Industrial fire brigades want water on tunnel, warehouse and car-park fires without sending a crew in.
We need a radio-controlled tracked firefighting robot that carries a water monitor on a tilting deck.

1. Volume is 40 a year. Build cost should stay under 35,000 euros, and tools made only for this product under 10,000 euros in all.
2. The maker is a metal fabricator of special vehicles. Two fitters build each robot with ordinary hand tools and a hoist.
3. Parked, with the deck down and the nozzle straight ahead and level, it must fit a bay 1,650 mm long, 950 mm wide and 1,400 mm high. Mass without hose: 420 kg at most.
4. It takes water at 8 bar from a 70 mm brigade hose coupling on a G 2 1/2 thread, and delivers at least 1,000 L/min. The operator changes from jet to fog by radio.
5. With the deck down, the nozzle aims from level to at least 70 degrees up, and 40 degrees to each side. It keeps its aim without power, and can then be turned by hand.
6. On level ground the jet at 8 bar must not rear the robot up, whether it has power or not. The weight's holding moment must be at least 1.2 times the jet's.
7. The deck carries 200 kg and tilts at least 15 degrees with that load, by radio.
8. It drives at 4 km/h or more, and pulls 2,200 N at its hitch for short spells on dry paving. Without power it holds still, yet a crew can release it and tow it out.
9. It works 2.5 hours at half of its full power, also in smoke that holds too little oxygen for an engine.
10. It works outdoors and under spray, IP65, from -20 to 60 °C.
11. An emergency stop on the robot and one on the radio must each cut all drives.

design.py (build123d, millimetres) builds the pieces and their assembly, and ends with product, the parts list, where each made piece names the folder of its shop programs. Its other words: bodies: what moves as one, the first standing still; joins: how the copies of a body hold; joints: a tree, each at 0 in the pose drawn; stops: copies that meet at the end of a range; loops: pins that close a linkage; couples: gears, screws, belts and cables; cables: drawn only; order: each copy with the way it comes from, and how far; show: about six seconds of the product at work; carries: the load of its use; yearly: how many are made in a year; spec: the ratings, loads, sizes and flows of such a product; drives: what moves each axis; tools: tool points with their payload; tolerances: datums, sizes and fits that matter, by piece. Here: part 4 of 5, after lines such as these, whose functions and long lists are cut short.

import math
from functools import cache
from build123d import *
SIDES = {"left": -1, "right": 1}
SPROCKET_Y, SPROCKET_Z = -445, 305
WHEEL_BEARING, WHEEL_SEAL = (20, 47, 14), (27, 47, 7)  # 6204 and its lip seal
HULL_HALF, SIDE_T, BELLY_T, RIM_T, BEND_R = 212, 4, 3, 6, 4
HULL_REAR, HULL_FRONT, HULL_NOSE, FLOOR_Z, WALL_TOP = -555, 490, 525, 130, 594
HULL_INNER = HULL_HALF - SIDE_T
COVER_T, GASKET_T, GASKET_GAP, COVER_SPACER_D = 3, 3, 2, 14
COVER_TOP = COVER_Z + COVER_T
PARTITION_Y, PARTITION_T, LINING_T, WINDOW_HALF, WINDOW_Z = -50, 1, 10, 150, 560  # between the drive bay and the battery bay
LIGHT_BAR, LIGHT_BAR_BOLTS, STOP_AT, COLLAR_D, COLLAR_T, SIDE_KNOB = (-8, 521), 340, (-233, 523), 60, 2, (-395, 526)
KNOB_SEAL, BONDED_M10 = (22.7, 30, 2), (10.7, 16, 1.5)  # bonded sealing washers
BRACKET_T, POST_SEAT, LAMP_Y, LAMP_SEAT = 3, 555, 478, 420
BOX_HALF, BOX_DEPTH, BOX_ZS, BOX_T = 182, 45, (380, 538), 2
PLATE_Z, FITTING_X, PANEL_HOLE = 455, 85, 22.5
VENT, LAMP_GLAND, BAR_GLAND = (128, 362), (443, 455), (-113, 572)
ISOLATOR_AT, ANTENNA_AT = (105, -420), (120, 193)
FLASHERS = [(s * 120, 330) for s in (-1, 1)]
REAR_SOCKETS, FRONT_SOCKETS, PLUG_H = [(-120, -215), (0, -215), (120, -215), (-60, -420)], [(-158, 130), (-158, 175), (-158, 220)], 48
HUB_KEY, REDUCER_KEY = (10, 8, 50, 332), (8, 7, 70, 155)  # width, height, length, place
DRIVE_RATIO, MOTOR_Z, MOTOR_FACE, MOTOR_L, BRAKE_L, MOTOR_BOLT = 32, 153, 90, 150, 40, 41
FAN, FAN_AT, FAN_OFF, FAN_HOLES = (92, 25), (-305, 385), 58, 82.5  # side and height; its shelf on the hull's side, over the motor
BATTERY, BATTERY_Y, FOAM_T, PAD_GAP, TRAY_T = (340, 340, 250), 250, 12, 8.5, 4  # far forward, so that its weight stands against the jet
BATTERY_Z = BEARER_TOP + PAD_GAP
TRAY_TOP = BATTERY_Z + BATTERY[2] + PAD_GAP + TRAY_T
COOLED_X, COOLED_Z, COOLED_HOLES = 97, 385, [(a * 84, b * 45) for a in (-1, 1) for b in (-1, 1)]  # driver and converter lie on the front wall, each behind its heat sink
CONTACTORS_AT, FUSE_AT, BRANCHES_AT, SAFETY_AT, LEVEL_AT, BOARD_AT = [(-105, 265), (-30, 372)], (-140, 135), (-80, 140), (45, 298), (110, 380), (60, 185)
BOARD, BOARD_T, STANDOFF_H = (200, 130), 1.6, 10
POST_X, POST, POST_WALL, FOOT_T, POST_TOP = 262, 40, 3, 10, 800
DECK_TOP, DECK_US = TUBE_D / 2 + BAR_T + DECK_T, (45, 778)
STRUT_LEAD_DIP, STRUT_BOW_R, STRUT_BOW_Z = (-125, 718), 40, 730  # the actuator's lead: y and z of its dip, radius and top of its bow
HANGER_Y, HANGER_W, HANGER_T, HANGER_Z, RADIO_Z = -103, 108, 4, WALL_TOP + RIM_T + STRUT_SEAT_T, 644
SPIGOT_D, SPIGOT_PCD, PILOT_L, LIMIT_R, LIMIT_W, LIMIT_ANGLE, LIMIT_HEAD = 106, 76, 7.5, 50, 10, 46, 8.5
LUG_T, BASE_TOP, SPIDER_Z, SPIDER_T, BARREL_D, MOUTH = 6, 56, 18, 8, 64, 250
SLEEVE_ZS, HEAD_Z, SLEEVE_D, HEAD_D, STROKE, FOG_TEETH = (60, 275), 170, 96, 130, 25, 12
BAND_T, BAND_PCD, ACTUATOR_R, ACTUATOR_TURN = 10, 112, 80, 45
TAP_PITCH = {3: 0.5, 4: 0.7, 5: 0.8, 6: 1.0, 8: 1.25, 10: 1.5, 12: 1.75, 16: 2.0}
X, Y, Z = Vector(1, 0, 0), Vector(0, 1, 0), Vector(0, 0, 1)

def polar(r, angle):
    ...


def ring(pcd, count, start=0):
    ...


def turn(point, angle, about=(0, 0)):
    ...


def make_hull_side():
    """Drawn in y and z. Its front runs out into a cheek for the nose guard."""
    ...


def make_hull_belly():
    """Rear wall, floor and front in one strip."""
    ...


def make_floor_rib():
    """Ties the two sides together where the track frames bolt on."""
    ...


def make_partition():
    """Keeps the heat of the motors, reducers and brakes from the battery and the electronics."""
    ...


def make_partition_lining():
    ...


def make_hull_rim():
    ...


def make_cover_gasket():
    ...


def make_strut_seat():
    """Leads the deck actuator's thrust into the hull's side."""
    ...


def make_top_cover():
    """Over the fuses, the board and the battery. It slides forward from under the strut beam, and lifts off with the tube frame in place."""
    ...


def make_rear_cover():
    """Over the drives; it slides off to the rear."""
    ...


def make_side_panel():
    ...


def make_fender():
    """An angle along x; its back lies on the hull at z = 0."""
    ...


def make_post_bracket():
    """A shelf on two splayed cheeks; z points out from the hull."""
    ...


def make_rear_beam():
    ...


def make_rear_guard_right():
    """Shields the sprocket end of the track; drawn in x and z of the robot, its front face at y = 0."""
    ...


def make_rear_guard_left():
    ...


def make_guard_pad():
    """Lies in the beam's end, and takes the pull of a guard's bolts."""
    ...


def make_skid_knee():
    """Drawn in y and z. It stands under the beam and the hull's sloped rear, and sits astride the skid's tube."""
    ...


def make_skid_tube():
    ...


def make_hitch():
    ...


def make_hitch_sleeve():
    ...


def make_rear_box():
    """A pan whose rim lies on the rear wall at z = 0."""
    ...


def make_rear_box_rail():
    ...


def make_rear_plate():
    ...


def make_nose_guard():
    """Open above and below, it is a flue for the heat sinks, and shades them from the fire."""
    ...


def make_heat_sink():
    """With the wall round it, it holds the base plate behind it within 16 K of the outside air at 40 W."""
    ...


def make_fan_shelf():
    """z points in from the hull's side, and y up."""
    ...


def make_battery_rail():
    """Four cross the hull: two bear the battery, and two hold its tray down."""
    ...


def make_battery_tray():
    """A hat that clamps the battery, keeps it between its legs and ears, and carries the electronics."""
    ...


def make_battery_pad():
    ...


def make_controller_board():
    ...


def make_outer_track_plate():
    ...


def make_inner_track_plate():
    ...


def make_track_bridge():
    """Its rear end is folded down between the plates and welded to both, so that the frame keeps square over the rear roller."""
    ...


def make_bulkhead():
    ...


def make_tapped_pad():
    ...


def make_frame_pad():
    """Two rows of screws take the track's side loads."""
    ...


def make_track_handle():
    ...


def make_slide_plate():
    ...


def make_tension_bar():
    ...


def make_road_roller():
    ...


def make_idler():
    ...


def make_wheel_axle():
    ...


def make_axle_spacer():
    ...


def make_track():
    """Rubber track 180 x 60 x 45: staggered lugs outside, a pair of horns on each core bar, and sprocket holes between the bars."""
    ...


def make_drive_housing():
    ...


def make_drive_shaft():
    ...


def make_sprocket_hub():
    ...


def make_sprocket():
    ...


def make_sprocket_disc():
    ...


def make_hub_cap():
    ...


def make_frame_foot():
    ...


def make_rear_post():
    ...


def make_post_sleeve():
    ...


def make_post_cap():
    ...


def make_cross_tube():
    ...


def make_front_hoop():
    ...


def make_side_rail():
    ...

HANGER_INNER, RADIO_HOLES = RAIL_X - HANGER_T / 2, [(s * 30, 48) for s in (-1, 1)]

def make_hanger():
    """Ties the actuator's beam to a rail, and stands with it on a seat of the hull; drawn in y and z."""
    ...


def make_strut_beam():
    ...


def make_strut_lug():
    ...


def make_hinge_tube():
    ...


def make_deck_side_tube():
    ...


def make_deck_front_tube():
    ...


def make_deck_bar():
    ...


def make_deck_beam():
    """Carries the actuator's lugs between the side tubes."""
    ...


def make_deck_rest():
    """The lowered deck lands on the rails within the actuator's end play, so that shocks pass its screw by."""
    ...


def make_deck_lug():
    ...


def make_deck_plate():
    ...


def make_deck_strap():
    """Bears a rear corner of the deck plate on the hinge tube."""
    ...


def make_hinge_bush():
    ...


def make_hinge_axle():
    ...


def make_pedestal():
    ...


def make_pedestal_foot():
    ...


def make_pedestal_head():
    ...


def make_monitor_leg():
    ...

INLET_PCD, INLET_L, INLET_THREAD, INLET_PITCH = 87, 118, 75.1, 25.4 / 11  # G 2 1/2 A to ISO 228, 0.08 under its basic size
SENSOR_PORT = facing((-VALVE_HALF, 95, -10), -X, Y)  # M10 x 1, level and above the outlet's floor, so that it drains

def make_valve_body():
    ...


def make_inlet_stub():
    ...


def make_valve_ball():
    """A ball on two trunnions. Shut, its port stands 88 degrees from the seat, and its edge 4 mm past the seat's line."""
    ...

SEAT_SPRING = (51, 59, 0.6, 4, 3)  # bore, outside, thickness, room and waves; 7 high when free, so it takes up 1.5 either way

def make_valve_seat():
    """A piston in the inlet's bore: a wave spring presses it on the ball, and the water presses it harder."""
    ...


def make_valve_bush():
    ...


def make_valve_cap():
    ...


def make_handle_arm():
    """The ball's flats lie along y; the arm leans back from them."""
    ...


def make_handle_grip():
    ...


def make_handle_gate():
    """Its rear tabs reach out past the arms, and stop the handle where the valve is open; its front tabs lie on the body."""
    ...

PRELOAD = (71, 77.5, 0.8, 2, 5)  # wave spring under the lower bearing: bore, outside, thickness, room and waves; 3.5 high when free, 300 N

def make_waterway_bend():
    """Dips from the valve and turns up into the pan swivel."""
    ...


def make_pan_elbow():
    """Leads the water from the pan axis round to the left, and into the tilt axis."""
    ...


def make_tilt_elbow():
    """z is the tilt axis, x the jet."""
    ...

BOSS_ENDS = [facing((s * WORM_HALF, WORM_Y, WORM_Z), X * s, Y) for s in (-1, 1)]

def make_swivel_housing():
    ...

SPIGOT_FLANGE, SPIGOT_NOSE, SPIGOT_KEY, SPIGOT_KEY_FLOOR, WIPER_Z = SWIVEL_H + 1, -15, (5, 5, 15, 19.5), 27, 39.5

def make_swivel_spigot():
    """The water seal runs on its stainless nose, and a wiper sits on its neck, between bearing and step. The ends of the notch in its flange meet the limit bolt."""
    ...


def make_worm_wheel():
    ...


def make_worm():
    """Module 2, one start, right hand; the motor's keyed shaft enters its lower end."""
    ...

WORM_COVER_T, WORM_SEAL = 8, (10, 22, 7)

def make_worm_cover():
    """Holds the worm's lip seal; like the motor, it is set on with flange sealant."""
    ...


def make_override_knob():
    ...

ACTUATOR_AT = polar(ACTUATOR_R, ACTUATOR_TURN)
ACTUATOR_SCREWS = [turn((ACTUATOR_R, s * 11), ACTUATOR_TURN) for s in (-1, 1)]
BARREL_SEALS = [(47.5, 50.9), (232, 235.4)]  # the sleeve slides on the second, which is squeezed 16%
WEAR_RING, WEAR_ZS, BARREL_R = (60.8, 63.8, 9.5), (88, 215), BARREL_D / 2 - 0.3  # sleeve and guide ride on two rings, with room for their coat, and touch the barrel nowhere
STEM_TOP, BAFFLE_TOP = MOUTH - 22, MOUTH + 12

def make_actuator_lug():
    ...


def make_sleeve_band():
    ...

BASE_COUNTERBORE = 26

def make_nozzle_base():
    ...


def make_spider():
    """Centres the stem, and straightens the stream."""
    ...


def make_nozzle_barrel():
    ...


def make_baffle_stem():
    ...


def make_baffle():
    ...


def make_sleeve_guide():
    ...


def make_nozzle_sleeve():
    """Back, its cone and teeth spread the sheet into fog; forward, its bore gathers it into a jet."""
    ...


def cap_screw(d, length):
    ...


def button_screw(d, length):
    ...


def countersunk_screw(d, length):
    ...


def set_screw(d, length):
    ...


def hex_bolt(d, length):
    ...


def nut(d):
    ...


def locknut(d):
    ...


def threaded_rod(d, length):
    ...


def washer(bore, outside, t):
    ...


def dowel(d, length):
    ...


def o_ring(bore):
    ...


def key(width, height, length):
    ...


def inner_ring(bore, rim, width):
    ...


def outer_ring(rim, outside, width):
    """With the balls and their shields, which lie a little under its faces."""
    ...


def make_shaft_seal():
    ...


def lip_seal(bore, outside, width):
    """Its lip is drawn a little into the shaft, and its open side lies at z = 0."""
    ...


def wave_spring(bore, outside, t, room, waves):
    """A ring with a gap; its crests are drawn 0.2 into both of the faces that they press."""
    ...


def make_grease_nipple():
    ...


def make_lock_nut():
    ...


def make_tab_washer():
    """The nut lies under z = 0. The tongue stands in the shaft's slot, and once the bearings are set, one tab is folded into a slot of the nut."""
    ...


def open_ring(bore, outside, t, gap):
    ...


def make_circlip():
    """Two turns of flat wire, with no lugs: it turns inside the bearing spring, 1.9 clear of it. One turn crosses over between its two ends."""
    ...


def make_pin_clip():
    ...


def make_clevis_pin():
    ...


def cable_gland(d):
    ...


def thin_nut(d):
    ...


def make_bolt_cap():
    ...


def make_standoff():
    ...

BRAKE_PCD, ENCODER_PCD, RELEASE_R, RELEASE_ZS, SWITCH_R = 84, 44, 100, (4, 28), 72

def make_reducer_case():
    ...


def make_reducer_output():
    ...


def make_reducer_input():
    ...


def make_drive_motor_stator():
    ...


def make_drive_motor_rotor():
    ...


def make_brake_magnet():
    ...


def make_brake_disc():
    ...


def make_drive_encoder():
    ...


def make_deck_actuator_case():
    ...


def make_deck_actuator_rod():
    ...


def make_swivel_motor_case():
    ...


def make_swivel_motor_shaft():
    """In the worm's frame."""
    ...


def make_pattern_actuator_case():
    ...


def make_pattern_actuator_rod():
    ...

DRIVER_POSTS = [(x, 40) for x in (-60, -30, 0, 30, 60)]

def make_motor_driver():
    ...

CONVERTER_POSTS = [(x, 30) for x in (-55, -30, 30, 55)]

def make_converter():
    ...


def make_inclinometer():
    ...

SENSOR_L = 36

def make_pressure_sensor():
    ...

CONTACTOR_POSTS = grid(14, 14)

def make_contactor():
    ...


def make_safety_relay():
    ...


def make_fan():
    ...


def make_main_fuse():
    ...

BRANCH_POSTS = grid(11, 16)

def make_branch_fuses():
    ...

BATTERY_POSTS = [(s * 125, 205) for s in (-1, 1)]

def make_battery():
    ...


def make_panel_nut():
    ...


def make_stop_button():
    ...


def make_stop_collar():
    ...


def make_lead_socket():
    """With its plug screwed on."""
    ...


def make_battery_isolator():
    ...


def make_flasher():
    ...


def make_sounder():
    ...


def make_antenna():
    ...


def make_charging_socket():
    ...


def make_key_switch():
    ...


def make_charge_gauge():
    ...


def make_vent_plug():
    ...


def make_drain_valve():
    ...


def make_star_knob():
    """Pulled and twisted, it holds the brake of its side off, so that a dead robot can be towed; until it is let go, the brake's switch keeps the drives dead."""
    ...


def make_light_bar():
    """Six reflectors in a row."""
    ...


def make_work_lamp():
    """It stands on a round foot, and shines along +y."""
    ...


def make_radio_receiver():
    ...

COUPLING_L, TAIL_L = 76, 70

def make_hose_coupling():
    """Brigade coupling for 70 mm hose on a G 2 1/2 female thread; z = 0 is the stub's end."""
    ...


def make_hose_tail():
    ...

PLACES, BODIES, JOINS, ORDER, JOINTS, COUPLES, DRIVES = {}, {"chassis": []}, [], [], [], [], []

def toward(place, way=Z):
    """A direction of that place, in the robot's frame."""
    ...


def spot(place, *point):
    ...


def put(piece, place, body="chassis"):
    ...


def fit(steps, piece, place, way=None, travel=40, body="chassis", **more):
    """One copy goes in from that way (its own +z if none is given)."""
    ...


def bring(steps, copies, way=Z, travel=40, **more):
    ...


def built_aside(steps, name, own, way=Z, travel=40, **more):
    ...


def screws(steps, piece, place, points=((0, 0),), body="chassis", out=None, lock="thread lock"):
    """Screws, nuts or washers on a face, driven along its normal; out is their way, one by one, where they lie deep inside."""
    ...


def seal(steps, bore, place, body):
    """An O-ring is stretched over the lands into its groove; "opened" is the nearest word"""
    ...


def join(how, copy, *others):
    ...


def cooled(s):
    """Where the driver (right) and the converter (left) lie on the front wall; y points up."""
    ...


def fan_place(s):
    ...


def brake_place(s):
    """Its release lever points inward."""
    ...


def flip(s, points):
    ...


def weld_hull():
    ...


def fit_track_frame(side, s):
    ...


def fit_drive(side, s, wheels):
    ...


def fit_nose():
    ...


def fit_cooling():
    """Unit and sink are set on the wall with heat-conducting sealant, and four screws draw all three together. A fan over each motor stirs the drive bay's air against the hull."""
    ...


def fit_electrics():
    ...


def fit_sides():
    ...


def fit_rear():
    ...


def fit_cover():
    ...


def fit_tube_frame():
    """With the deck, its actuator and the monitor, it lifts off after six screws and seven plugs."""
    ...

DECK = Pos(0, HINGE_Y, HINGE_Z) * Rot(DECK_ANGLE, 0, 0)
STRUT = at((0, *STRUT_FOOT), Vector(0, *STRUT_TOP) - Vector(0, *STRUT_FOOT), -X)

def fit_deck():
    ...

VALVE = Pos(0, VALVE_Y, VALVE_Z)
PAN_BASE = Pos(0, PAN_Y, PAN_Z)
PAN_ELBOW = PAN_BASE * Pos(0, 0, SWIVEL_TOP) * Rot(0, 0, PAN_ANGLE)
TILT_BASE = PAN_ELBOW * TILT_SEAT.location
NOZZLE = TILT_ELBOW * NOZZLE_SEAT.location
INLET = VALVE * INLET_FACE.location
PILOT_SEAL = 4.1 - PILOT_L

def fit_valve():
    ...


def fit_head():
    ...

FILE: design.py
def fit_nozzle():
    steps, jet, back = [], toward(NOZZLE), toward(NOZZLE, -Z)
    behind, actuator = NOZZLE * Rot(180, 0, 0), NOZZLE * Pos(*ACTUATOR_AT) * Rot(0, 0, ACTUATOR_TURN)
    fit(steps, "Nozzle base", NOZZLE, body="tilt")
    fit(steps, "Actuator lug", NOZZLE, back, body="tilt")
    seal(steps, 56, NOZZLE * Pos(0, 0, PILOT_SEAL), "tilt")
    drive = [put("Pattern actuator case", actuator, "tilt"), put("Pattern actuator rod", actuator, "sleeve")]
    bring(steps, drive, jet, 60)
    screws(steps, "Screw M5x12", behind, flip(-1, ACTUATOR_SCREWS), "tilt")
    built_aside(ORDER, "nozzle base", steps, jet)
    screws(ORDER, "Screw M5x40", NOZZLE * Pos(0, 0, BASE_TOP - BASE_COUNTERBORE), ring(SPIGOT_PCD, 6), "tilt")
    steps = []
    fit(steps, "Baffle stem", NOZZLE, body="tilt")
    fit(steps, "Spider", NOZZLE * Pos(0, 0, SPIDER_Z), back, body="tilt")
    screws(steps, "Heavy washer M8", behind * Pos(0, 0, -SPIDER_Z), body="tilt")
    screws(steps, "Screw M8x20", behind * Pos(0, 0, 4 - SPIDER_Z), body="tilt")
    built_aside(ORDER, "stem", steps, jet, 60)
    steps = []
    fit(steps, "Nozzle barrel", NOZZLE, body="tilt")
    for bore, zs in zip((58, 59), BARREL_SEALS):
        seal(steps, bore, NOZZLE * Pos(0, 0, sum(zs) / 2), "tilt")
    for z in WEAR_ZS:  # the gap lies on top, away from the sleeve's weight
        fit(steps, "Wear ring", NOZZLE * Pos(0, 0, z), body="tilt", in_place="opened")
    built_aside(ORDER, "barrel", steps, jet, 220)
    steps = []
    join("press", fit(steps, "Nozzle sleeve", NOZZLE, body="sleeve"), fit(steps, "Sleeve guide", NOZZLE * Pos(0, 0, SLEEVE_ZS[0]), back, body="sleeve"))
    fit(steps, "Sleeve band", NOZZLE * Pos(0, 0, HEAD_Z - BAND_T), back, 120, "sleeve")
    screws(steps, "Screw M5x20", behind * Pos(0, 0, BAND_T - HEAD_Z), ring(BAND_PCD, 4), "sleeve")
    built_aside(ORDER, "sleeve", steps, jet, 200)
    screws(ORDER, "Locknut M8", actuator * Pos(0, 0, HEAD_Z), body="sleeve")
    fit(ORDER, "Baffle", NOZZLE, travel=60, body="tilt")
    screws(ORDER, "Screw M8x35", NOZZLE * Pos(0, 0, BAFFLE_TOP - 10), body="tilt")
    bring(ORDER, [put("Hose coupling", INLET * Pos(0, 0, INLET_L), "deck"), put("Hose tail", INLET * Pos(0, 0, INLET_L + COUPLING_L - 20), "deck")], toward(INLET))
    JOINTS.append({"name": "pattern", "type": "slide", "on": "tilt", "moves": "sleeve", "at": spot(NOZZLE, 0, 0, 200), "axis": jet, "range": [0, STROKE]})
    DRIVES.append({"joint": "pattern", "by": drive, "rated": 400, "peak": 600, "speed": 6})


weld_hull()
for side, s in SIDES.items():
    fit_drive(side, s, fit_track_frame(side, s))
fit_sides()
fit_nose()
fit_cooling()
fit_electrics()
fit_rear()
fit_cover()
fit_tube_frame()
fit_deck()
fit_valve()
fit_head()
fit_nozzle()

# ---------------------------------------------------------------- wiring
# Rail 48 V: battery 51.2 V, 150 A peak -> main fuse -> isolator -> both contactors, first poles -> motor driver -> both drive motors (35 A rated, 70 A peak each; 16 mm2 and 3 x 10 mm2).
# Behind the isolator, a 15 A branch fuse feeds the converter and the driver's precharge. Behind the main fuse, a 30 A branch fuse guards the charging lead.
# Rail 24 V: converter, 20 A -> controller board J1 -> blade fuses: small motors 10 A (F1), left and right lamps and fan 3 A each (F2, F3), stop circuit 3 A (F4), logic 2 A (F5).
# The logic (receivers, inclinometer and 5 V regulator) hangs behind a diode and a capacitor, which carry it while another fuse clears. The position and pressure sensors' 5 V has a resettable fuse (F6).
# Small motors: F1 -> J21 -> both contactors, second poles -> J21 -> bridges and deck relays.
# Pan, tilt (1.7 A), pattern (0.5 A): bridges U4 to U6 (3.6 A), plugs J2 to J4, each cable with its sensor's three wires. Deck actuator (5.8 A): relays K1 and K2 (10 A), plug J5.
# A shunt and U7 measure the deck actuator's current, and the controller stops it at 8,000 N going up and 3,000 N coming down.
# Drive encoders, Hall sensors and thermistors: the motor driver's inputs. RS-485 bus: receivers, driver, modem (J12 to J15), gauge (J16), battery (J17) and inclinometer (J18). Water pressure: J19.
# Battery and driver report charge and heat on the bus; the gauge and the remote control show them, and a hot motor is given less current, not cut off.
# Stop circuit, supply: F4 -> key switch (J16) -> release switches of both brakes (J6, J7) -> safety relay (J20). While a brake is held off by hand, nothing drives, and the sounder says so.
# Stop circuit, two channels: safety relay -> one contact each of the stop button (J9) and of both receivers (J12, J13) -> safety relay, which trips if they differ or touch each other or a supply.
# Its two outputs each feed one contactor's coil (J8), and the first both brakes (J6, J7). The contactors' mirror contacts lie in its feedback loop, so a welded pole bars the next start.
# After a stop, the controller closes the contactors only when the operator resets it with the sticks centred.
# Lamps and sounder: low-side switches, plugs J10 (left) and J11 (right), which also feed the fans. The brakes, once lifted, are held at a quarter of their power.
# Against rearing, the tilt's limit bolt alone keeps the weight's moment about 1.6 times that of the rated jet, with or without power. On a slope, above 8 bar or with hose in tow,
# the controller raises the jet further and limits the pull; stopped, it sounds the sounder, and the worm holds the jet where it was.
BOARD_TOP = TRAY_TOP + STANDOFF_H + BOARD_T
PLUGS = {  # name: place of the first pin on the board, pins, the way that the row runs
    "J1": ((-92, 46), 4, -90), "J2": ((-53, 58), 5, 0), "J3": ((-27, 58), 5, 0), "J4": ((-1, 58), 5, 0), "J5": ((37, 58), 5, 0), "J19": ((70, 58), 3, 0),
    "J6": ((-92, 24), 4, -90), "J7": ((-92, 4), 4, -90), "J8": ((-92, -16), 4, -90), "J9": ((-92, -36), 4, -90), "J20": ((-58, -40), 8, 0), "J21": ((-22, 17), 4, 90),
    "J18": ((92, 20), 4, 90), "J10": ((92, -16), 4, 90), "J11": ((92, -38), 4, 90), "J16": ((-78, -58), 6, 0),
    "J12": ((-50, -58), 8, 0), "J13": ((-14, -58), 8, 0), "J14": ((23, -58), 3, 0), "J15": ((41, -58), 4, 0), "J17": ((64, -58), 3, 0),
}
PLUG_PITCH = 3.81
CABLES = []


def cable(d, finish, *points):
    """Each point is (place, direction), or (place, direction, body)."""
    CABLES.append({"d": d, "finish": finish, "through": [[p[2] if len(p) > 2 else "chassis", list(p[0]), list(Vector(p[1]).normalized())] for p in points]})


def plug(name, along=0.5):
    first, pins, way = PLUGS[name]
    x, y = turn(((pins - 1) * PLUG_PITCH * along, 0), way, first)
    return Vector(BOARD_AT[0] + x, BOARD_AT[1] + y, BOARD_TOP + 3)


def to_board(d, name, lane, *points, along=0.5):
    """From these points across the hull at the height of lane, and down into a plug."""
    end, last = plug(name, along), Vector(points[-1][0])
    heading = Vector(end.X - last.X, end.Y - last.Y, 0)
    back = heading.normalized() * min(45, heading.length / 2)
    cable(d, "grey rubber", *points, (Vector(end.X, end.Y, lane) - back, heading), (end + Z * 25, -Z), (end, -Z))


def post(where, offset, height):
    return Vector(where[0] + offset[0], where[1] + offset[1], TRAY_TOP + height + 8)


def under_cover(where, length):
    return (Vector(*where, COVER_TOP - length), -Z)


def window(x, way=1):
    """Forward (1) or back (-1) through the partition's slot."""
    return [((x, PARTITION_Y + way * y, WINDOW_Z), Y * way) for y in (-16, 16)]


def through_socket(d, name, lane, where, *points, via=()):
    """From these points into a plug on a cover, and from its socket on to the board."""
    top = Vector(*where, COVER_TOP + PLUG_H)
    cable(d, "grey rubber", *points, (top + Z * 12, -Z), (top, -Z))
    to_board(d, name, lane, under_cover(where, 18), *via)


def alongside(s, z, way=1):
    """Forward (1) or back (-1) between the battery and that side of the hull."""
    return [((s * (HULL_INNER - 18), BATTERY_Y + way * y, z), Y * way) for y in (-150, 150)]


def wire_power():
    red, black, orange, grey = "red rubber", "black rubber", "orange rubber", "grey rubber"
    plus, minus = (Vector(x, BATTERY_Y - BATTERY[1] / 2 - 14, BATTERY_Z + z) for x, z in BATTERY_POSTS)
    fuse_in, fuse_out = (post(FUSE_AT, (0, s * 16), 28) for s in (-1, 1))
    (feed, link_out, small_feed, small_link_out), (link_in, switched, small_switched, small_link_in) = ([post(one, p, 58) for p in CONTACTOR_POSTS] for one in CONTACTORS_AT)
    left_motor, power, precharge, ground, right_motor = (Vector(spot(cooled(1), *p, 52)) for p in DRIVER_POSTS)
    *outputs, in_minus, in_plus = (Vector(spot(cooled(-1), *p, 38)) for p in CONVERTER_POSTS)
    isolator = Vector(*ISOLATOR_AT, COVER_TOP - 30)
    cable(9, red, (plus, -Y), ((-130, 30, 485), Z), ((-138, 80, 560), Y), (fuse_in, -Z))
    cable(9, red, (fuse_out, Z), ((-100, 100, 572), (0.7, -1, 0)), *window(-32, -1), ((60, -350, 520), (0.4, -1, 0)), (isolator - X * 5, Z))
    cable(9, red, (isolator + X * 5, -Z), ((85, -350, 505), (-0.5, 1, 0)), *window(-16), ((-90, 190, 586), (-0.4, 1, 0)), (feed, -Z))
    cable(9, red, (link_out, Y), ((-100, 335, 548), (1, 1, 0)), (link_in, (1, 0, 0.3)))
    cable(9, red, (switched, Y), ((10, 440, 535), (1, 0.4, -0.8)), ((power.X, 448, 468), -Z), (power, (0, 1, -0.4)))
    cable(9, black, (minus, -Y), ((160, 40, 444), X), *alongside(1, 450), ((160, 440, 445), (-1, 0.2, -0.2)), (ground, (-0.4, 1, -0.3)))
    to_board(4, "J21", 572, (small_feed, Z), along=1 / 6)
    cable(4, red, (small_link_out, Z), ((-45, 322, 582), (0.8, 1, 0)), ((0, 365, 582), (0.2, 1, 0)), (small_link_in, -Z))
    to_board(4, "J21", 574, (small_switched, Z), along=5 / 6)
    logic_out, logic_in, charge_out, charge_in = (post(BRANCHES_AT, p, 26) for p in BRANCH_POSTS)
    cable(4, red, (feed, Z), ((-112, 205, 572), (0.2, -1, 0)), (logic_in, -Z))
    cable(4, red, (logic_out, Z), ((-112, 150, 548), Y), ((-150, 250, 520), (-0.1, 1, 0)), ((-135, 420, 520), (0.6, 1, 0)), ((in_plus.X, 462, 455), -Z), (in_plus, Y))
    cable(4, red, (in_plus, -Y), ((20, 448, 402), X), ((precharge.X - 16, 448, 408), (1, 0, 0.3)), (precharge, Y))
    cable(5, red, (fuse_out, Z), ((-105, 168, 556), X), (charge_in, -Z))
    cable(4, black, (in_minus, -Y), ((20, 440, 392), X), ((ground.X - 20, 442, 402), (1, 0, 0.4)), (ground, Y))
    for output, x, along in zip(outputs, (-80, -72), (1 / 6, 5 / 6)):
        to_board(4, "J1", 552, (output, -Y), ((output.X, 440, 470), Z), ((x - 10, 405, 518), (0.3, -1, 0)), ((x + 14, 310, 530), (0.1, -1, 0.2)), along=along)
    socket_end, fork = Vector(-FITTING_X, HULL_REAR - BOX_DEPTH + 28, PLATE_Z), Vector(-FITTING_X, -470, PLATE_Z)
    cable(9, orange, (socket_end, Y), (fork, Y))
    cable(5, red, (fork, Y), *window(-72), ((-70, 85, 556), Y), (charge_out, -Z))
    cable(5, black, (fork, Y), *window(28), ((95, 30, 490), (0.6, 0.2, -1)), (minus, Y))
    ways = [([(left_motor, -Y), ((-5, 442, 432), -X), ((-140, 446, 395), (-1, -0.1, -0.2))], -116, (-100, -60, -108)), ([(right_motor, -Y), ((186, 425, 400), (0.3, -1, -0.5))], 106, (76, 66, 42))]
    for s, brake, (start, motor_x, (encoder_x, brake_x, switch_x)) in zip(SIDES.values(), ("J6", "J7"), ways):
        x, face = s * MOTOR_Z, SPROCKET_Y + MOTOR_FACE
        cable(12, orange, *start, *alongside(s, 385, -1), ((s * 165, 20, 470), (-s * 0.5, -0.2, 1)), *window(motor_x, -1), ((x - s * 8, face + 112, 470), -Z), ((x - s * 8, face + 112, SPROCKET_Z + 66), -Z))
        cable(5, grey, ((x, face + MOTOR_L + BRAKE_L + 9, SPROCKET_Z + 28), Z), ((s * 115, -135, 480), (-s * 0.3, 0.2, 1)), *window(encoder_x), ((s * 140, 30, 420), (s * 0.5, 0.2, -1)), *alongside(s, 345),
              ((COOLED_X + s * 50, 448, 350), (-s, 0.1, 0)), (spot(cooled(1), s * 20, -35, 44), Y))
        to_board(5, brake, 545 + s * 3, ((x, face + MOTOR_L + 20, SPROCKET_Z + 48), Z), ((s * 95, -178, 450), Z), *window(brake_x), along=1 / 6)
        to_board(3.5, brake, 545 + s * 3, (spot(brake_place(s), 5 * s, -SWITCH_R, 16), toward(brake_place(s), X * s)), ((s * 96, -186, 385), (-s * 0.2, 0.2, 1)), ((s * 80, -160, 450), Z), *window(switch_x), along=5 / 6)


def wire_controls():
    first, second = (Vector(*one, TRAY_TOP + 45) for one in CONTACTORS_AT)
    safety = Vector(*SAFETY_AT, TRAY_TOP + 26)
    to_board(4, "J8", 556, (first + Vector(18, -28), -Y), (first + Vector(32, -55, 10), (1, -1, 0.3)), along=1 / 6)
    to_board(4, "J8", 556, (second + Vector(0, -28), -Y), ((-45, 230, 550), -Y), along=5 / 6)
    to_board(7, "J20", 566, (safety + Vector(-25, -22), Z))
    cable(3.5, "grey rubber", (safety + Vector(-40, 0), Z), (safety + Vector(-70, -14, 22), (-1, -0.4, 0)), (first + Vector(28, 5), -X))
    cable(3.5, "grey rubber", (safety + Vector(-5, 22), Z), (safety + Vector(-12, 52, 22), (-0.5, 1, 0)), (second + Vector(28, 0), -X))
    to_board(3.5, "J14", 545, (spot(cooled(1), 45, 10, 44), -Y), ((142, 436, 480), Z), ((150, 380, 540), -Y), ((125, 190, 550), (-0.3, -1, 0)))
    to_board(3.5, "J17", 545, ((100, BATTERY_Y - BATTERY[1] / 2, BATTERY_Z + 180), -Y), ((98, 52, 470), Z))
    to_board(3.5, "J18", 545, ((LEVEL_AT[0] + 12, LEVEL_AT[1] - 20, TRAY_TOP + 15), -Y), ((LEVEL_AT[0] + 20, LEVEL_AT[1] - 60, TRAY_TOP + 35), (0.2, -1, 0.3)))
    to_board(6, "J9", 568, ((HULL_HALF + COLLAR_T - 44, *STOP_AT), -X), *window(122))
    to_board(4, "J10", 566, ((24 - HULL_HALF, *STOP_AT), X), *window(-132), along=2 / 3)
    to_board(5, "J15", 555, under_cover(ANTENNA_AT, 24))
    for x, x_slot, along in ((FITTING_X, 54, 0.1), (0, 0, 0.7)):
        to_board(4, "J16", 550, ((x, HULL_REAR - BOX_DEPTH + 28, PLATE_Z), Y), ((x, -500, PLATE_Z), Y), *window(x_slot), along=along)
    for s, lamps, radio, flasher, socket_at, fan_x in zip((-1, 1), ("J10", "J11"), ("J12", "J13"), FLASHERS, REAR_SOCKETS[:3:2], (-80, 132)):
        inward = -X * s
        to_board(4, lamps, 558, under_cover(flasher, 24), *[((0, 300, 560), (1, -0.4, 0))] * (s < 0), along=2 / 3)
        to_board(3, lamps, 554, (spot(fan_place(s), -s * FAN[0] / 2, 25, 12), inward), ((s * 84, -255, 440), (0, 0.6, 1)), *window(fan_x), along=1)
        outside = [((s * (HULL_HALF + 26), BAR_GLAND[0] + 26, LIGHT_BAR[1] + 34), Z), ((s * (HULL_HALF + 40), BAR_GLAND[0] + 12, BAR_GLAND[1]), -Y), ((s * (HULL_HALF + 24), *BAR_GLAND), inward)]
        to_board(5, lamps, 562, *outside, ((s * 190, *BAR_GLAND), inward), *window(s * 142))
        outside = [((s * (POST_X + 12), LAMP_Y - 18, LAMP_SEAT + 60), -Y), ((s * (POST_X + 8), 436, 468), (-s * 0.4, -0.4, -1)), ((s * (HULL_HALF + 26), *LAMP_GLAND), inward)]
        to_board(4, lamps, 550, *outside, ((s * 196, *LAMP_GLAND), inward), ((s * 165, LAMP_GLAND[0], 515), Z), ((s * 30 + 90, 380, 550), (-s * 0.3, -1, 0)))
        lead = [((s * (HANGER_INNER - 26), HANGER_Y - 38, RADIO_Z + 46), -Y), ((s * 140, -185, RADIO_Z + 52), (-s, -1.3, 0))]
        through_socket(6, radio, 556, socket_at, *lead, via=window(s * 88))
        # The brake release: its sheath, and the wire from there to the lever
        sheath_end, lever = (spot(brake_place(s), 0, -RELEASE_R, z) for z in RELEASE_ZS)
        cable(6, "black plastic", ((s * (HULL_HALF + KNOB_SEAL[2] - 40), *SIDE_KNOB), inward), ((s * 70, -385, 450), (-s * 0.2, 0.3, -1)), ((sheath_end[0], -280, sheath_end[2]), Y), (sheath_end, Y))
        cable(1.5, "stainless steel", (spot(brake_place(s), 0, -RELEASE_R, RELEASE_ZS[0] + 5), Y), (lever, Y))
    motor = Vector(spot(STRUT, 0, 53, 44))
    # The deck actuator's lead rises in a bow over its plug, which is its slack when the deck is down
    x, y = REAR_SOCKETS[1]
    bow = [((x, *STRUT_LEAD_DIP), -Y), ((x, y + STRUT_BOW_R, STRUT_BOW_Z), -Y), ((x, y, STRUT_BOW_Z - STRUT_BOW_R), -Z)]
    through_socket(6, "J5", 572, (x, y), (motor, toward(STRUT, -Z), "strut"), *bow, via=window(12))
    sensor, rearward = VALVE * SENSOR_PORT.location, toward(DECK, -Y)
    lead = [(spot(sensor, 0, 0, SENSOR_L), -X, "deck"), ((-122, -142, 1065), (0, -0.2, -1), "deck"), ((-108, -190, 915), (0.1, -0.7, -1), "deck"), *((spot(DECK, -100, u, DECK_TOP + 8), rearward, "deck") for u in (230, 60)),
            (spot(DECK, -100, 30, 0), toward(DECK, -Z), "deck")]
    through_socket(4, "J19", 560, REAR_SOCKETS[3], *lead, via=window(-48))


def wire_monitor():
    """Three leads drop through the gap ahead of the deck plate. A loop beside the head is their slack for pan and tilt, and one over the cover for the deck."""
    ends = [PAN_BASE * BOSS_ENDS[0].location, TILT_BASE * BOSS_ENDS[0].location]
    on_pan = lambda point, way: (spot(PAN_ELBOW, *point), toward(PAN_ELBOW, Vector(way)), "pan")
    pan_loop = lambda x: [((x, 45, 1060), -Z, "deck"), ((x, 125, 980), (0, 1, 0.1), "deck"), ((x, 255, 1015), Y, "deck")]
    leads = [
        [(spot(ends[0], 0, 0, 98), -X, "deck"), ((-192, 245, 1040), (0, 0.3, -1), "deck")],
        [(spot(ends[1], 0, 0, 98), toward(ends[1]), "pan"), on_pan((-95, -100, 110), (-0.4, -0.3, -1)), *pan_loop(-170)],
        [(spot(NOZZLE, *polar(ACTUATOR_R + 18, ACTUATOR_TURN), 30), toward(NOZZLE, Vector(*polar(1, ACTUATOR_TURN))), "tilt"), on_pan((40, 60, 215), (-0.5, -1, 0)),
         on_pan((-45, -85, 190), (-0.7, -0.6, -0.6)), on_pan((-80, -112, 110), (-0.4, -0.3, -1)), *pan_loop(-160)],
    ]
    for k, (lead, (x, y), name) in enumerate(zip(leads, FRONT_SOCKETS, ("J2", "J3", "J4"))):
        gap = [(spot(DECK, -180 + 10 * k, DECK_US[1] + 25, w), toward(DECK, -Z), "deck") for w in (40, -15)]
        slack = [((x + 105, y + 30, 730), (0.3, -0.4, -1)), ((x + 90, y, 630), -X), ((x + 60, y, 662), Z), ((x + 30, y, 695), -X)]
        through_socket(6, name, 566 + 4 * k, (x, y), *lead, *gap, *slack)


wire_power()
wire_controls()
wire_monitor()

if __name__ == "__main__":
    assembly = Compound(children=[
        *[place * make_hull_belly() for place in PLACES["Hull belly"]],  # Hull belly
        *[place * make_battery_rail() for place in PLACES["Battery rail"]],  # Battery rail
        *[place * make_floor_rib() for place in PLACES["Floor rib"]],  # Floor rib
        *[place * make_partition() for place in PLACES["Partition"]],  # Partition
        *[place * make_hull_side() for place in PLACES["Hull side"]],  # Hull side
        *[place * make_hull_rim() for place in PLACES["Hull rim"]],  # Hull rim
        *[place * make_strut_seat() for place in PLACES["Strut seat"]],  # Strut seat
        *[place * make_rear_beam() for place in PLACES["Rear beam"]],  # Rear beam
        *[place * make_tapped_pad() for place in PLACES["Tapped pad"]],  # Tapped pad
        *[place * make_guard_pad() for place in PLACES["Guard pad"]],  # Guard pad
        *[place * make_skid_knee() for place in PLACES["Skid knee"]],  # Skid knee
        *[place * make_skid_tube() for place in PLACES["Skid tube"]],  # Skid tube
        *[place * make_rear_box_rail() for place in PLACES["Rear box rail"]],  # Rear box rail
        *[place * make_post_bracket() for place in PLACES["Post bracket"]],  # Post bracket
        *[place * make_inner_track_plate() for place in PLACES["Inner track plate"]],  # Inner track plate
        *[place * make_frame_pad() for place in PLACES["Frame pad"]],  # Frame pad
        *[place * make_track_bridge() for place in PLACES["Track bridge"]],  # Track bridge
        *[place * make_bulkhead() for place in PLACES["Bulkhead"]],  # Bulkhead
        *[place * make_outer_track_plate() for place in PLACES["Outer track plate"]],  # Outer track plate
        *[place * make_track_handle() for place in PLACES["Track handle"]],  # Track handle
        *[place * threaded_rod(12, 250) for place in PLACES["Threaded rod M12x250"]],  # Threaded rod M12x250
        *[place * nut(12) for place in PLACES["Nut M12"]],  # Nut M12
        *[place * make_tension_bar() for place in PLACES["Tension bar"]],  # Tension bar
        *[place * make_road_roller() for place in PLACES["Road roller"]],  # Road roller
        *[place * make_wheel_axle() for place in PLACES["Wheel axle"]],  # Wheel axle
        *[place * inner_ring(20, 28.6, 14) for place in PLACES["Wheel bearing inner ring"]],  # Wheel bearing inner ring
        *[place * outer_ring(28.6, 47, 14) for place in PLACES["Wheel bearing outer ring"]],  # Wheel bearing outer ring
        *[place * make_axle_spacer() for place in PLACES["Axle spacer"]],  # Axle spacer
        *[place * lip_seal(*WHEEL_SEAL) for place in PLACES["Wheel seal"]],  # Wheel seal
        *[place * make_idler() for place in PLACES["Idler"]],  # Idler
        *[place * make_slide_plate() for place in PLACES["Slide plate"]],  # Slide plate
        *[place * washer(13, 24, 2.5) for place in PLACES["Washer M12"]],  # Washer M12
        *[place * hex_bolt(12, 25) for place in PLACES["Bolt M12x25, thread lock"]],  # Bolt M12x25, thread lock
        *[place * make_bolt_cap() for place in PLACES["Bolt cap"]],  # Bolt cap
        *[place * hex_bolt(12, 30) for place in PLACES["Bolt M12x30, thread lock"]],  # Bolt M12x30, thread lock
        *[place * washer(*BONDED_M10) for place in PLACES["Bonded seal M10"]],  # Bonded seal M10
        *[place * cap_screw(10, 20) for place in PLACES["Screw M10x20, thread lock"]],  # Screw M10x20, thread lock
        *[place * make_reducer_case() for place in PLACES["Reducer case"]],  # Reducer case
        *[place * make_reducer_output() for place in PLACES["Reducer output"]],  # Reducer output
        *[place * make_reducer_input() for place in PLACES["Reducer input"]],  # Reducer input
        *[place * make_drive_motor_stator() for place in PLACES["Drive motor stator"]],  # Drive motor stator
        *[place * make_drive_motor_rotor() for place in PLACES["Drive motor rotor"]],  # Drive motor rotor
        *[place * cap_screw(8, 25) for place in PLACES["Screw M8x25, thread lock"]],  # Screw M8x25, thread lock
        *[place * make_brake_magnet() for place in PLACES["Brake magnet"]],  # Brake magnet
        *[place * make_brake_disc() for place in PLACES["Brake disc"]],  # Brake disc
        *[place * cap_screw(5, 50) for place in PLACES["Screw M5x50, thread lock"]],  # Screw M5x50, thread lock
        *[place * make_drive_encoder() for place in PLACES["Drive encoder"]],  # Drive encoder
        *[place * cap_screw(3, 25) for place in PLACES["Screw M3x25"]],  # Screw M3x25
        *[place * make_drive_housing() for place in PLACES["Drive housing"]],  # Drive housing
        *[place * inner_ring(35, 52, 18.25) for place in PLACES["Taper bearing inner ring"]],  # Taper bearing inner ring
        *[place * outer_ring(52, 72, 18.25) for place in PLACES["Taper bearing outer ring"]],  # Taper bearing outer ring
        *[place * make_drive_shaft() for place in PLACES["Drive shaft"]],  # Drive shaft
        *[place * make_tab_washer() for place in PLACES["Tab washer"]],  # Tab washer
        *[place * make_lock_nut() for place in PLACES["Lock nut"]],  # Lock nut
        *[place * make_shaft_seal() for place in PLACES["Shaft seal"]],  # Shaft seal
        *[place * key(*HUB_KEY[:3]) for place in PLACES["Hub key"]],  # Hub key
        *[place * key(*REDUCER_KEY[:3]) for place in PLACES["Reducer key"]],  # Reducer key
        *[place * o_ring(138) for place in PLACES["O-ring 138"]],  # O-ring 138
        *[place * washer(8.7, 14, 1) for place in PLACES["Bonded seal M8"]],  # Bonded seal M8
        *[place * cap_screw(8, 30) for place in PLACES["Screw M8x30, thread lock"]],  # Screw M8x30, thread lock
        *[place * make_sprocket_hub() for place in PLACES["Sprocket hub"]],  # Sprocket hub
        *[place * make_sprocket() for place in PLACES["Sprocket"]],  # Sprocket
        *[place * make_sprocket_disc() for place in PLACES["Sprocket disc"]],  # Sprocket disc
        *[place * make_hub_cap() for place in PLACES["Hub cap"]],  # Hub cap
        *[place * hex_bolt(8, 70) for place in PLACES["Bolt M8x70, thread lock"]],  # Bolt M8x70, thread lock
        *[place * make_track() for place in PLACES["Track"]],  # Track
        *[place * make_fender() for place in PLACES["Fender"]],  # Fender
        *[place * button_screw(4, 6) for place in PLACES["Button screw M4x6, thread lock"]],  # Button screw M4x6, thread lock
        *[place * make_side_panel() for place in PLACES["Side panel"]],  # Side panel
        *[place * cable_gland(12) for place in PLACES["Cable gland M12"]],  # Cable gland M12
        *[place * make_light_bar() for place in PLACES["Light bar"]],  # Light bar
        *[place * button_screw(4, 10) for place in PLACES["Button screw M4x10, thread lock"]],  # Button screw M4x10, thread lock
        *[place * make_sounder() for place in PLACES["Sounder"]],  # Sounder
        *[place * make_panel_nut() for place in PLACES["Panel nut"]],  # Panel nut
        *[place * washer(*KNOB_SEAL) for place in PLACES["Bonded seal M22"]],  # Bonded seal M22
        *[place * make_star_knob() for place in PLACES["Star knob"]],  # Star knob
        *[place * make_work_lamp() for place in PLACES["Work lamp"]],  # Work lamp
        *[place * washer(4.3, 9, 0.8) for place in PLACES["Washer M4"]],  # Washer M4
        *[place * washer(10.5, 20, 2) for place in PLACES["Washer M10"]],  # Washer M10
        *[place * hex_bolt(10, 20) for place in PLACES["Bolt M10x20, thread lock"]],  # Bolt M10x20, thread lock
        *[place * make_stop_collar() for place in PLACES["Stop collar"]],  # Stop collar
        *[place * make_stop_button() for place in PLACES["Stop button"]],  # Stop button
        *[place * make_partition_lining() for place in PLACES["Partition lining"]],  # Partition lining
        *[place * make_battery_pad() for place in PLACES["Battery pad"]],  # Battery pad
        *[place * make_battery() for place in PLACES["Battery"]],  # Battery
        *[place * make_battery_tray() for place in PLACES["Battery tray"]],  # Battery tray

        *[place * make_motor_driver() for place in PLACES["Motor driver"]],  # Motor driver
        *[place * cap_screw(4, 8) for place in PLACES["Screw M4x8, thread lock"]],  # Screw M4x8, thread lock
        *[place * cap_screw(4, 8) for place in PLACES["Screw M4x8, nylon patch"]],  # Screw M4x8, nylon patch
        *[place * make_converter() for place in PLACES["Converter"]],  # Converter
        *[place * make_heat_sink() for place in PLACES["Heat sink"]],  # Heat sink
        *[place * make_fan_shelf() for place in PLACES["Fan shelf"]],  # Fan shelf
        *[place * make_fan() for place in PLACES["Fan"]],  # Fan
        *[place * cap_screw(4, 30) for place in PLACES["Screw M4x30"]],  # Screw M4x30
        *[place * make_contactor() for place in PLACES["Contactor"]],  # Contactor
        *[place * make_safety_relay() for place in PLACES["Safety relay"]],  # Safety relay
        *[place * make_main_fuse() for place in PLACES["Main fuse"]],  # Main fuse
        *[place * make_branch_fuses() for place in PLACES["Branch fuses"]],  # Branch fuses
        *[place * make_inclinometer() for place in PLACES["Inclinometer"]],  # Inclinometer
        *[place * make_standoff() for place in PLACES["Standoff"]],  # Standoff
        *[place * make_controller_board() for place in PLACES["Controller board"]],  # Controller board
        *[place * cap_screw(3, 6) for place in PLACES["Screw M3x6"]],  # Screw M3x6
        *[place * cap_screw(8, 12) for place in PLACES["Screw M8x12, thread lock"]],  # Screw M8x12, thread lock
        *[place * make_nose_guard() for place in PLACES["Nose guard"]],  # Nose guard
        *[place * button_screw(8, 16) for place in PLACES["Button screw M8x16, thread lock"]],  # Button screw M8x16, thread lock
        *[place * nut(8) for place in PLACES["Nut M8"]],  # Nut M8
        *[place * make_vent_plug() for place in PLACES["Vent plug"]],  # Vent plug
        *[place * thin_nut(12) for place in PLACES["Thin nut M12"]],  # Thin nut M12
        *[place * cable_gland(16) for place in PLACES["Cable gland M16"]],  # Cable gland M16
        *[place * thin_nut(16) for place in PLACES["Thin nut M16"]],  # Thin nut M16
        *[place * make_rear_box() for place in PLACES["Rear box"]],  # Rear box
        *[place * make_rear_plate() for place in PLACES["Rear plate"]],  # Rear plate
        *[place * button_screw(4, 8) for place in PLACES["Button screw M4x8, thread lock"]],  # Button screw M4x8, thread lock
        *[place * nut(4) for place in PLACES["Nut M4"]],  # Nut M4
        *[place * make_charging_socket() for place in PLACES["Charging socket"]],  # Charging socket
        *[place * make_charge_gauge() for place in PLACES["Charge gauge"]],  # Charge gauge
        *[place * make_key_switch() for place in PLACES["Key switch"]],  # Key switch
        *[place * button_screw(5, 8) for place in PLACES["Button screw M5x8, thread lock"]],  # Button screw M5x8, thread lock
        *[place * make_rear_guard_left() for place in PLACES["Rear guard left"]],  # Rear guard left
        *[place * make_rear_guard_right() for place in PLACES["Rear guard right"]],  # Rear guard right
        *[place * make_hitch() for place in PLACES["Hitch"]],  # Hitch
        *[place * make_hitch_sleeve() for place in PLACES["Hitch sleeve"]],  # Hitch sleeve
        *[place * hex_bolt(16, 160) for place in PLACES["Bolt M16x160, thread lock"]],  # Bolt M16x160, thread lock
        *[place * nut(16) for place in PLACES["Nut M16"]],  # Nut M16
        *[place * make_top_cover() for place in PLACES["Top cover"]],  # Top cover
        *[place * make_rear_cover() for place in PLACES["Rear cover"]],  # Rear cover
        *[place * make_battery_isolator() for place in PLACES["Battery isolator"]],  # Battery isolator
        *[place * make_antenna() for place in PLACES["Antenna"]],  # Antenna
        *[place * make_flasher() for place in PLACES["Flasher"]],  # Flasher
        *[place * make_lead_socket() for place in PLACES["Lead socket"]],  # Lead socket
        *[place * make_cover_gasket() for place in PLACES["Cover gasket"]],  # Cover gasket
        *[place * washer(6.4, COVER_SPACER_D, GASKET_GAP) for place in PLACES["Cover spacer"]],  # Cover spacer
        *[place * button_screw(6, 12) for place in PLACES["Button screw M6x12, thread lock"]],  # Button screw M6x12, thread lock
        *[place * make_cross_tube() for place in PLACES["Cross tube"]],  # Cross tube
        *[place * make_side_rail() for place in PLACES["Side rail"]],  # Side rail
        *[place * make_front_hoop() for place in PLACES["Front hoop"]],  # Front hoop
        *[place * make_rear_post() for place in PLACES["Rear post"]],  # Rear post
        *[place * make_post_sleeve() for place in PLACES["Post sleeve"]],  # Post sleeve
        *[place * make_post_cap() for place in PLACES["Post cap"]],  # Post cap
        *[place * make_frame_foot() for place in PLACES["Frame foot"]],  # Frame foot
        *[place * make_hanger() for place in PLACES["Hanger"]],  # Hanger
        *[place * make_strut_beam() for place in PLACES["Strut beam"]],  # Strut beam
        *[place * make_strut_lug() for place in PLACES["Strut lug"]],  # Strut lug
        *[place * cap_screw(10, 12) for place in PLACES["Screw M10x12, thread lock"]],  # Screw M10x12, thread lock
        *[place * hex_bolt(10, 16) for place in PLACES["Bolt M10x16, thread lock"]],  # Bolt M10x16, thread lock
        *[place * make_radio_receiver() for place in PLACES["Radio receiver"]],  # Radio receiver
        *[place * button_screw(4, 12) for place in PLACES["Button screw M4x12"]],  # Button screw M4x12
        *[place * make_deck_beam() for place in PLACES["Deck beam"]],  # Deck beam
        *[place * make_deck_side_tube() for place in PLACES["Deck side tube"]],  # Deck side tube
        *[place * make_hinge_tube() for place in PLACES["Hinge tube"]],  # Hinge tube
        *[place * make_deck_front_tube() for place in PLACES["Deck front tube"]],  # Deck front tube
        *[place * make_deck_bar() for place in PLACES["Deck bar"]],  # Deck bar
        *[place * make_deck_lug() for place in PLACES["Deck lug"]],  # Deck lug
        *[place * make_hinge_bush() for place in PLACES["Hinge bush"]],  # Hinge bush
        *[place * make_deck_rest() for place in PLACES["Deck rest"]],  # Deck rest
        *[place * cap_screw(5, 16) for place in PLACES["Screw M5x16"]],  # Screw M5x16
        *[place * make_hinge_axle() for place in PLACES["Hinge axle"]],  # Hinge axle
        *[place * make_deck_plate() for place in PLACES["Deck plate"]],  # Deck plate
        *[place * make_deck_strap() for place in PLACES["Deck strap"]],  # Deck strap
        *[place * button_screw(6, 10) for place in PLACES["Button screw M6x10, thread lock"]],  # Button screw M6x10, thread lock
        *[place * make_deck_actuator_case() for place in PLACES["Deck actuator case"]],  # Deck actuator case
        *[place * make_deck_actuator_rod() for place in PLACES["Deck actuator rod"]],  # Deck actuator rod
        *[place * hex_bolt(10, 55) for place in PLACES["Bolt M10x55, thread lock"]],  # Bolt M10x55, thread lock
        *[place * make_clevis_pin() for place in PLACES["Clevis pin"]],  # Clevis pin
        *[place * make_pin_clip() for place in PLACES["Pin clip"]],  # Pin clip
        *[place * make_pedestal() for place in PLACES["Pedestal"]],  # Pedestal
        *[place * make_pedestal_foot() for place in PLACES["Pedestal foot"]],  # Pedestal foot
        *[place * make_pedestal_head() for place in PLACES["Pedestal head"]],  # Pedestal head
        *[place * hex_bolt(8, 20) for place in PLACES["Bolt M8x20, thread lock"]],  # Bolt M8x20, thread lock
        *[place * make_valve_body() for place in PLACES["Valve body"]],  # Valve body
        *[place * make_valve_ball() for place in PLACES["Valve ball"]],  # Valve ball
        *[place * o_ring(20) for place in PLACES["O-ring 20"]],  # O-ring 20
        *[place * make_valve_cap() for place in PLACES["Valve cap"]],  # Valve cap
        *[place * make_valve_bush() for place in PLACES["Valve bush"]],  # Valve bush
        *[place * o_ring(76) for place in PLACES["O-ring 76"]],  # O-ring 76
        *[place * button_screw(5, 16) for place in PLACES["Button screw M5x16, thread lock"]],  # Button screw M5x16, thread lock
        *[place * dowel(8, 32) for place in PLACES["Dowel 8x32"]],  # Dowel 8x32
        *[place * make_handle_arm() for place in PLACES["Handle arm"]],  # Handle arm
        *[place * washer(8.4, 24, 2) for place in PLACES["Wide washer M8"]],  # Wide washer M8
        *[place * button_screw(8, 12) for place in PLACES["Button screw M8x12, thread lock"]],  # Button screw M8x12, thread lock
        *[place * make_handle_grip() for place in PLACES["Handle grip"]],  # Handle grip
        *[place * button_screw(8, 20) for place in PLACES["Button screw M8x20, thread lock"]],  # Button screw M8x20, thread lock
        *[place * button_screw(8, 25) for place in PLACES["Button screw M8x25, thread lock"]],  # Button screw M8x25, thread lock
        *[place * make_handle_gate() for place in PLACES["Handle gate"]],  # Handle gate
        *[place * make_valve_seat() for place in PLACES["Valve seat"]],  # Valve seat
        *[place * wave_spring(*SEAT_SPRING) for place in PLACES["Seat spring"]],  # Seat spring
        *[place * make_inlet_stub() for place in PLACES["Inlet stub"]],  # Inlet stub
        *[place * o_ring(56) for place in PLACES["O-ring 56"]],  # O-ring 56
        *[place * cap_screw(6, 20) for place in PLACES["Screw M6x20, thread lock"]],  # Screw M6x20, thread lock
        *[place * o_ring(72) for place in PLACES["O-ring 72"]],  # O-ring 72
        *[place * make_waterway_bend() for place in PLACES["Waterway bend"]],  # Waterway bend
        *[place * make_drain_valve() for place in PLACES["Drain valve"]],  # Drain valve
        *[place * make_pressure_sensor() for place in PLACES["Pressure sensor"]],  # Pressure sensor
        *[place * make_monitor_leg() for place in PLACES["Monitor leg"]],  # Monitor leg
        *[place * hex_bolt(8, 16) for place in PLACES["Bolt M8x16, thread lock"]],  # Bolt M8x16, thread lock
        *[place * hex_bolt(10, 90) for place in PLACES["Bolt M10x90, thread lock"]],  # Bolt M10x90, thread lock
        *[place * nut(10) for place in PLACES["Nut M10"]],  # Nut M10
        *[place * make_tilt_elbow() for place in PLACES["Tilt elbow"]],  # Tilt elbow
        *[place * make_swivel_spigot() for place in PLACES["Swivel spigot"]],  # Swivel spigot
        *[place * o_ring(63) for place in PLACES["O-ring 63"]],  # O-ring 63
        *[place * countersunk_screw(5, 16) for place in PLACES["Countersunk screw M5x16, thread lock"]],  # Countersunk screw M5x16, thread lock
        *[place * make_swivel_housing() for place in PLACES["Swivel housing"]],  # Swivel housing
        *[place * make_grease_nipple() for place in PLACES["Grease nipple"]],  # Grease nipple
        *[place * inner_ring(60, 66, 10) for place in PLACES["Swivel bearing inner ring"]],  # Swivel bearing inner ring
        *[place * outer_ring(66, 78, 10) for place in PLACES["Swivel bearing outer ring"]],  # Swivel bearing outer ring
        *[place * cap_screw(5, 8) for place in PLACES["Screw M5x8, thread lock"]],  # Screw M5x8, thread lock
        *[place * key(*SPIGOT_KEY[:3]) for place in PLACES["Wheel key"]],  # Wheel key
        *[place * make_worm_wheel() for place in PLACES["Worm wheel"]],  # Worm wheel
        *[place * make_circlip() for place in PLACES["Circlip"]],  # Circlip
        *[place * make_worm() for place in PLACES["Worm"]],  # Worm
        *[place * inner_ring(15, 20.4, 9) for place in PLACES["Worm bearing inner ring"]],  # Worm bearing inner ring
        *[place * outer_ring(20.4, 32, 9) for place in PLACES["Worm bearing outer ring"]],  # Worm bearing outer ring
        *[place * make_swivel_motor_case() for place in PLACES["Swivel motor case"]],  # Swivel motor case
        *[place * make_swivel_motor_shaft() for place in PLACES["Swivel motor shaft"]],  # Swivel motor shaft
        *[place * cap_screw(4, 12) for place in PLACES["Screw M4x12, thread lock"]],  # Screw M4x12, thread lock
        *[place * make_worm_cover() for place in PLACES["Worm cover"]],  # Worm cover
        *[place * lip_seal(*WORM_SEAL) for place in PLACES["Worm seal"]],  # Worm seal
        *[place * cap_screw(4, 16) for place in PLACES["Screw M4x16, thread lock"]],  # Screw M4x16, thread lock
        *[place * make_override_knob() for place in PLACES["Override knob"]],  # Override knob
        *[place * set_screw(4, 6) for place in PLACES["Set screw M4x6, thread lock"]],  # Set screw M4x6, thread lock
        *[place * make_pan_elbow() for place in PLACES["Pan elbow"]],  # Pan elbow
        *[place * o_ring(59) for place in PLACES["O-ring 59"]],  # O-ring 59
        *[place * wave_spring(*PRELOAD) for place in PLACES["Bearing spring"]],  # Bearing spring
        *[place * cap_screw(6, 25) for place in PLACES["Screw M6x25, thread lock"]],  # Screw M6x25, thread lock
        *[place * make_nozzle_base() for place in PLACES["Nozzle base"]],  # Nozzle base
        *[place * make_actuator_lug() for place in PLACES["Actuator lug"]],  # Actuator lug
        *[place * make_pattern_actuator_case() for place in PLACES["Pattern actuator case"]],  # Pattern actuator case
        *[place * make_pattern_actuator_rod() for place in PLACES["Pattern actuator rod"]],  # Pattern actuator rod
        *[place * cap_screw(5, 12) for place in PLACES["Screw M5x12, thread lock"]],  # Screw M5x12, thread lock
        *[place * cap_screw(5, 40) for place in PLACES["Screw M5x40, thread lock"]],  # Screw M5x40, thread lock
        *[place * make_baffle_stem() for place in PLACES["Baffle stem"]],  # Baffle stem
        *[place * make_spider() for place in PLACES["Spider"]],  # Spider
        *[place * washer(8.4, 21, 4) for place in PLACES["Heavy washer M8"]],  # Heavy washer M8
        *[place * cap_screw(8, 20) for place in PLACES["Screw M8x20, thread lock"]],  # Screw M8x20, thread lock
        *[place * make_nozzle_barrel() for place in PLACES["Nozzle barrel"]],  # Nozzle barrel
        *[place * o_ring(58) for place in PLACES["O-ring 58"]],  # O-ring 58
        *[place * open_ring(*WEAR_RING, 3) for place in PLACES["Wear ring"]],  # Wear ring
        *[place * make_nozzle_sleeve() for place in PLACES["Nozzle sleeve"]],  # Nozzle sleeve
        *[place * make_sleeve_guide() for place in PLACES["Sleeve guide"]],  # Sleeve guide
        *[place * make_sleeve_band() for place in PLACES["Sleeve band"]],  # Sleeve band
        *[place * cap_screw(5, 20) for place in PLACES["Screw M5x20, thread lock"]],  # Screw M5x20, thread lock
        *[place * locknut(8) for place in PLACES["Locknut M8"]],  # Locknut M8
        *[place * make_baffle() for place in PLACES["Baffle"]],  # Baffle
        *[place * cap_screw(8, 35) for place in PLACES["Screw M8x35, thread lock"]],  # Screw M8x35, thread lock
        *[place * make_hose_coupling() for place in PLACES["Hose coupling"]],  # Hose coupling
        *[place * make_hose_tail() for place in PLACES["Hose tail"]],  # Hose tail
    ])

STEEL, STAINLESS, ALLOY, SHEET_ALLOY = "mild steel S235", "stainless steel 304", "aluminium 6061-T6", "aluminium 5052-H32"
RED, BLUE, GREY, DARK, BLACK = "#c8101e paint", "#1c4fc0 paint", "#6b7076 paint", "#34363a paint", "#18191c paint"
MADE = {
    ("structural steel S355", RED): ["Hull side"],  # the drives hang on it
    (STEEL, RED): ["Hull belly", "Hull rim", "Strut seat", "Floor rib", "Partition", "Battery rail", "Post bracket", "Rear beam", "Tapped pad", "Guard pad", "Rear box", "Rear box rail", "Skid knee", "Skid tube", "Hitch sleeve",
                   "Outer track plate", "Inner track plate", "Frame pad", "Track bridge", "Bulkhead", "Track handle"],
    ("structural steel S355", GREY): ["Rear guard left", "Rear guard right"],
    (STEEL, DARK): ["Fender", "Slide plate"],
    (STEEL, "zinc steel"): ["Tension bar"],
    (SHEET_ALLOY, "aluminium"): ["Battery tray", "Fan shelf"],
    ("aluminium 6063-T6", "black anodised"): ["Heat sink"],
    ("structural steel S355", BLACK): ["Hub cap"],
    ("steel C45", BLACK): ["Drive housing", "Sprocket hub", "Road roller", "Idler"],
    ("alloy steel 42CrMo4", BLACK): ["Sprocket"],
    ("steel C45", "zinc steel"): ["Wheel axle"],
    ("alloy steel 42CrMo4", "blackened steel"): ["Drive shaft"],
    (STAINLESS, "#dcdcd6 paint"): ["Side panel"],
    (STAINLESS, "stainless steel"): ["Rear plate", "Nose guard", "Hitch", "Hanger", "Strut beam", "Strut lug", "Frame foot", "Rear post", "Post sleeve", "Post cap", "Cross tube", "Front hoop", "Side rail",
                                     "Hinge tube", "Deck side tube", "Deck front tube", "Deck bar", "Deck beam", "Deck lug", "Deck plate", "Deck strap", "Hinge axle", "Pedestal", "Pedestal foot",
                                     "Pedestal head", "Monitor leg", "Valve ball", "Handle gate", "Swivel spigot", "Worm", "Spider", "Baffle stem", "Axle spacer"],
    (SHEET_ALLOY, RED): ["Top cover", "Rear cover"],
    (SHEET_ALLOY, "#c9cbc8 paint"): ["Sprocket disc"],
    (ALLOY, BLUE): ["Valve body"],
    (ALLOY, "black anodised"): ["Inlet stub", "Valve cap", "Handle arm", "Handle grip", "Swivel housing", "Worm cover", "Actuator lug", "Nozzle base", "Nozzle barrel", "Nozzle sleeve", "Sleeve guide", "Baffle"],
    (ALLOY, "aluminium"): ["Sleeve band"],
    ("aluminium A356", BLUE): ["Waterway bend", "Pan elbow", "Tilt elbow"],
    ("phosphor bronze", "bronze"): ["Worm wheel"],
    ("brass C360", "brass"): ["Override knob"],
    ("acetal (POM)", "black plastic"): ["Hinge bush", "Deck rest", "Valve seat", "Valve bush"],
    ("foam", "black rubber"): ["Cover gasket", "Battery pad", "Partition lining"],
    ("FR4", "green plastic"): ["Controller board"],
}
FASTENERS = {"Screw": "ISO4762", "Button screw": "ISO7380", "Countersunk screw": "ISO10642", "Set screw": "ISO4026", "Bolt": "ISO4017", "Nut": "ISO4032", "Washer": "ISO7089", "Dowel": "ISO2338",
             "Locknut": "ISO7040", "Threaded rod": "ROD", "Cable gland": "GLAND"}


def thread(d, start, end, male=False, pitch=None):
    return {"male": male, "d": d, "pitch": pitch or TAP_PITCH[d], "from": list(start), "to": list(end)}


def tapped_holes(d, points, plane, depth):
    return [thread(d, plane.from_local_coords((*p, 0)), plane.from_local_coords((*p, -depth))) for p in points]


def bought(name, finish, material, grams, threads=(), **more):
    return {"bought": name, "finish": finish, "material": material, "grams": grams, **({"threads": list(threads)} if threads else {}), **more}


def fitting(name, finish, grams, material="PC"):
    return bought(name, finish, material, grams, [thread(22, (0, 0, 0), (0, 0, -20), True, 1.5)])


REDUCER = "right-angle planetary bevel reducer 32:1, 320 N m, hollow output 30"
MOTOR = "brushless motor 48 V 1500 W 3000 rpm 4.8 N m, class F, with Hall sensors and thermistor"
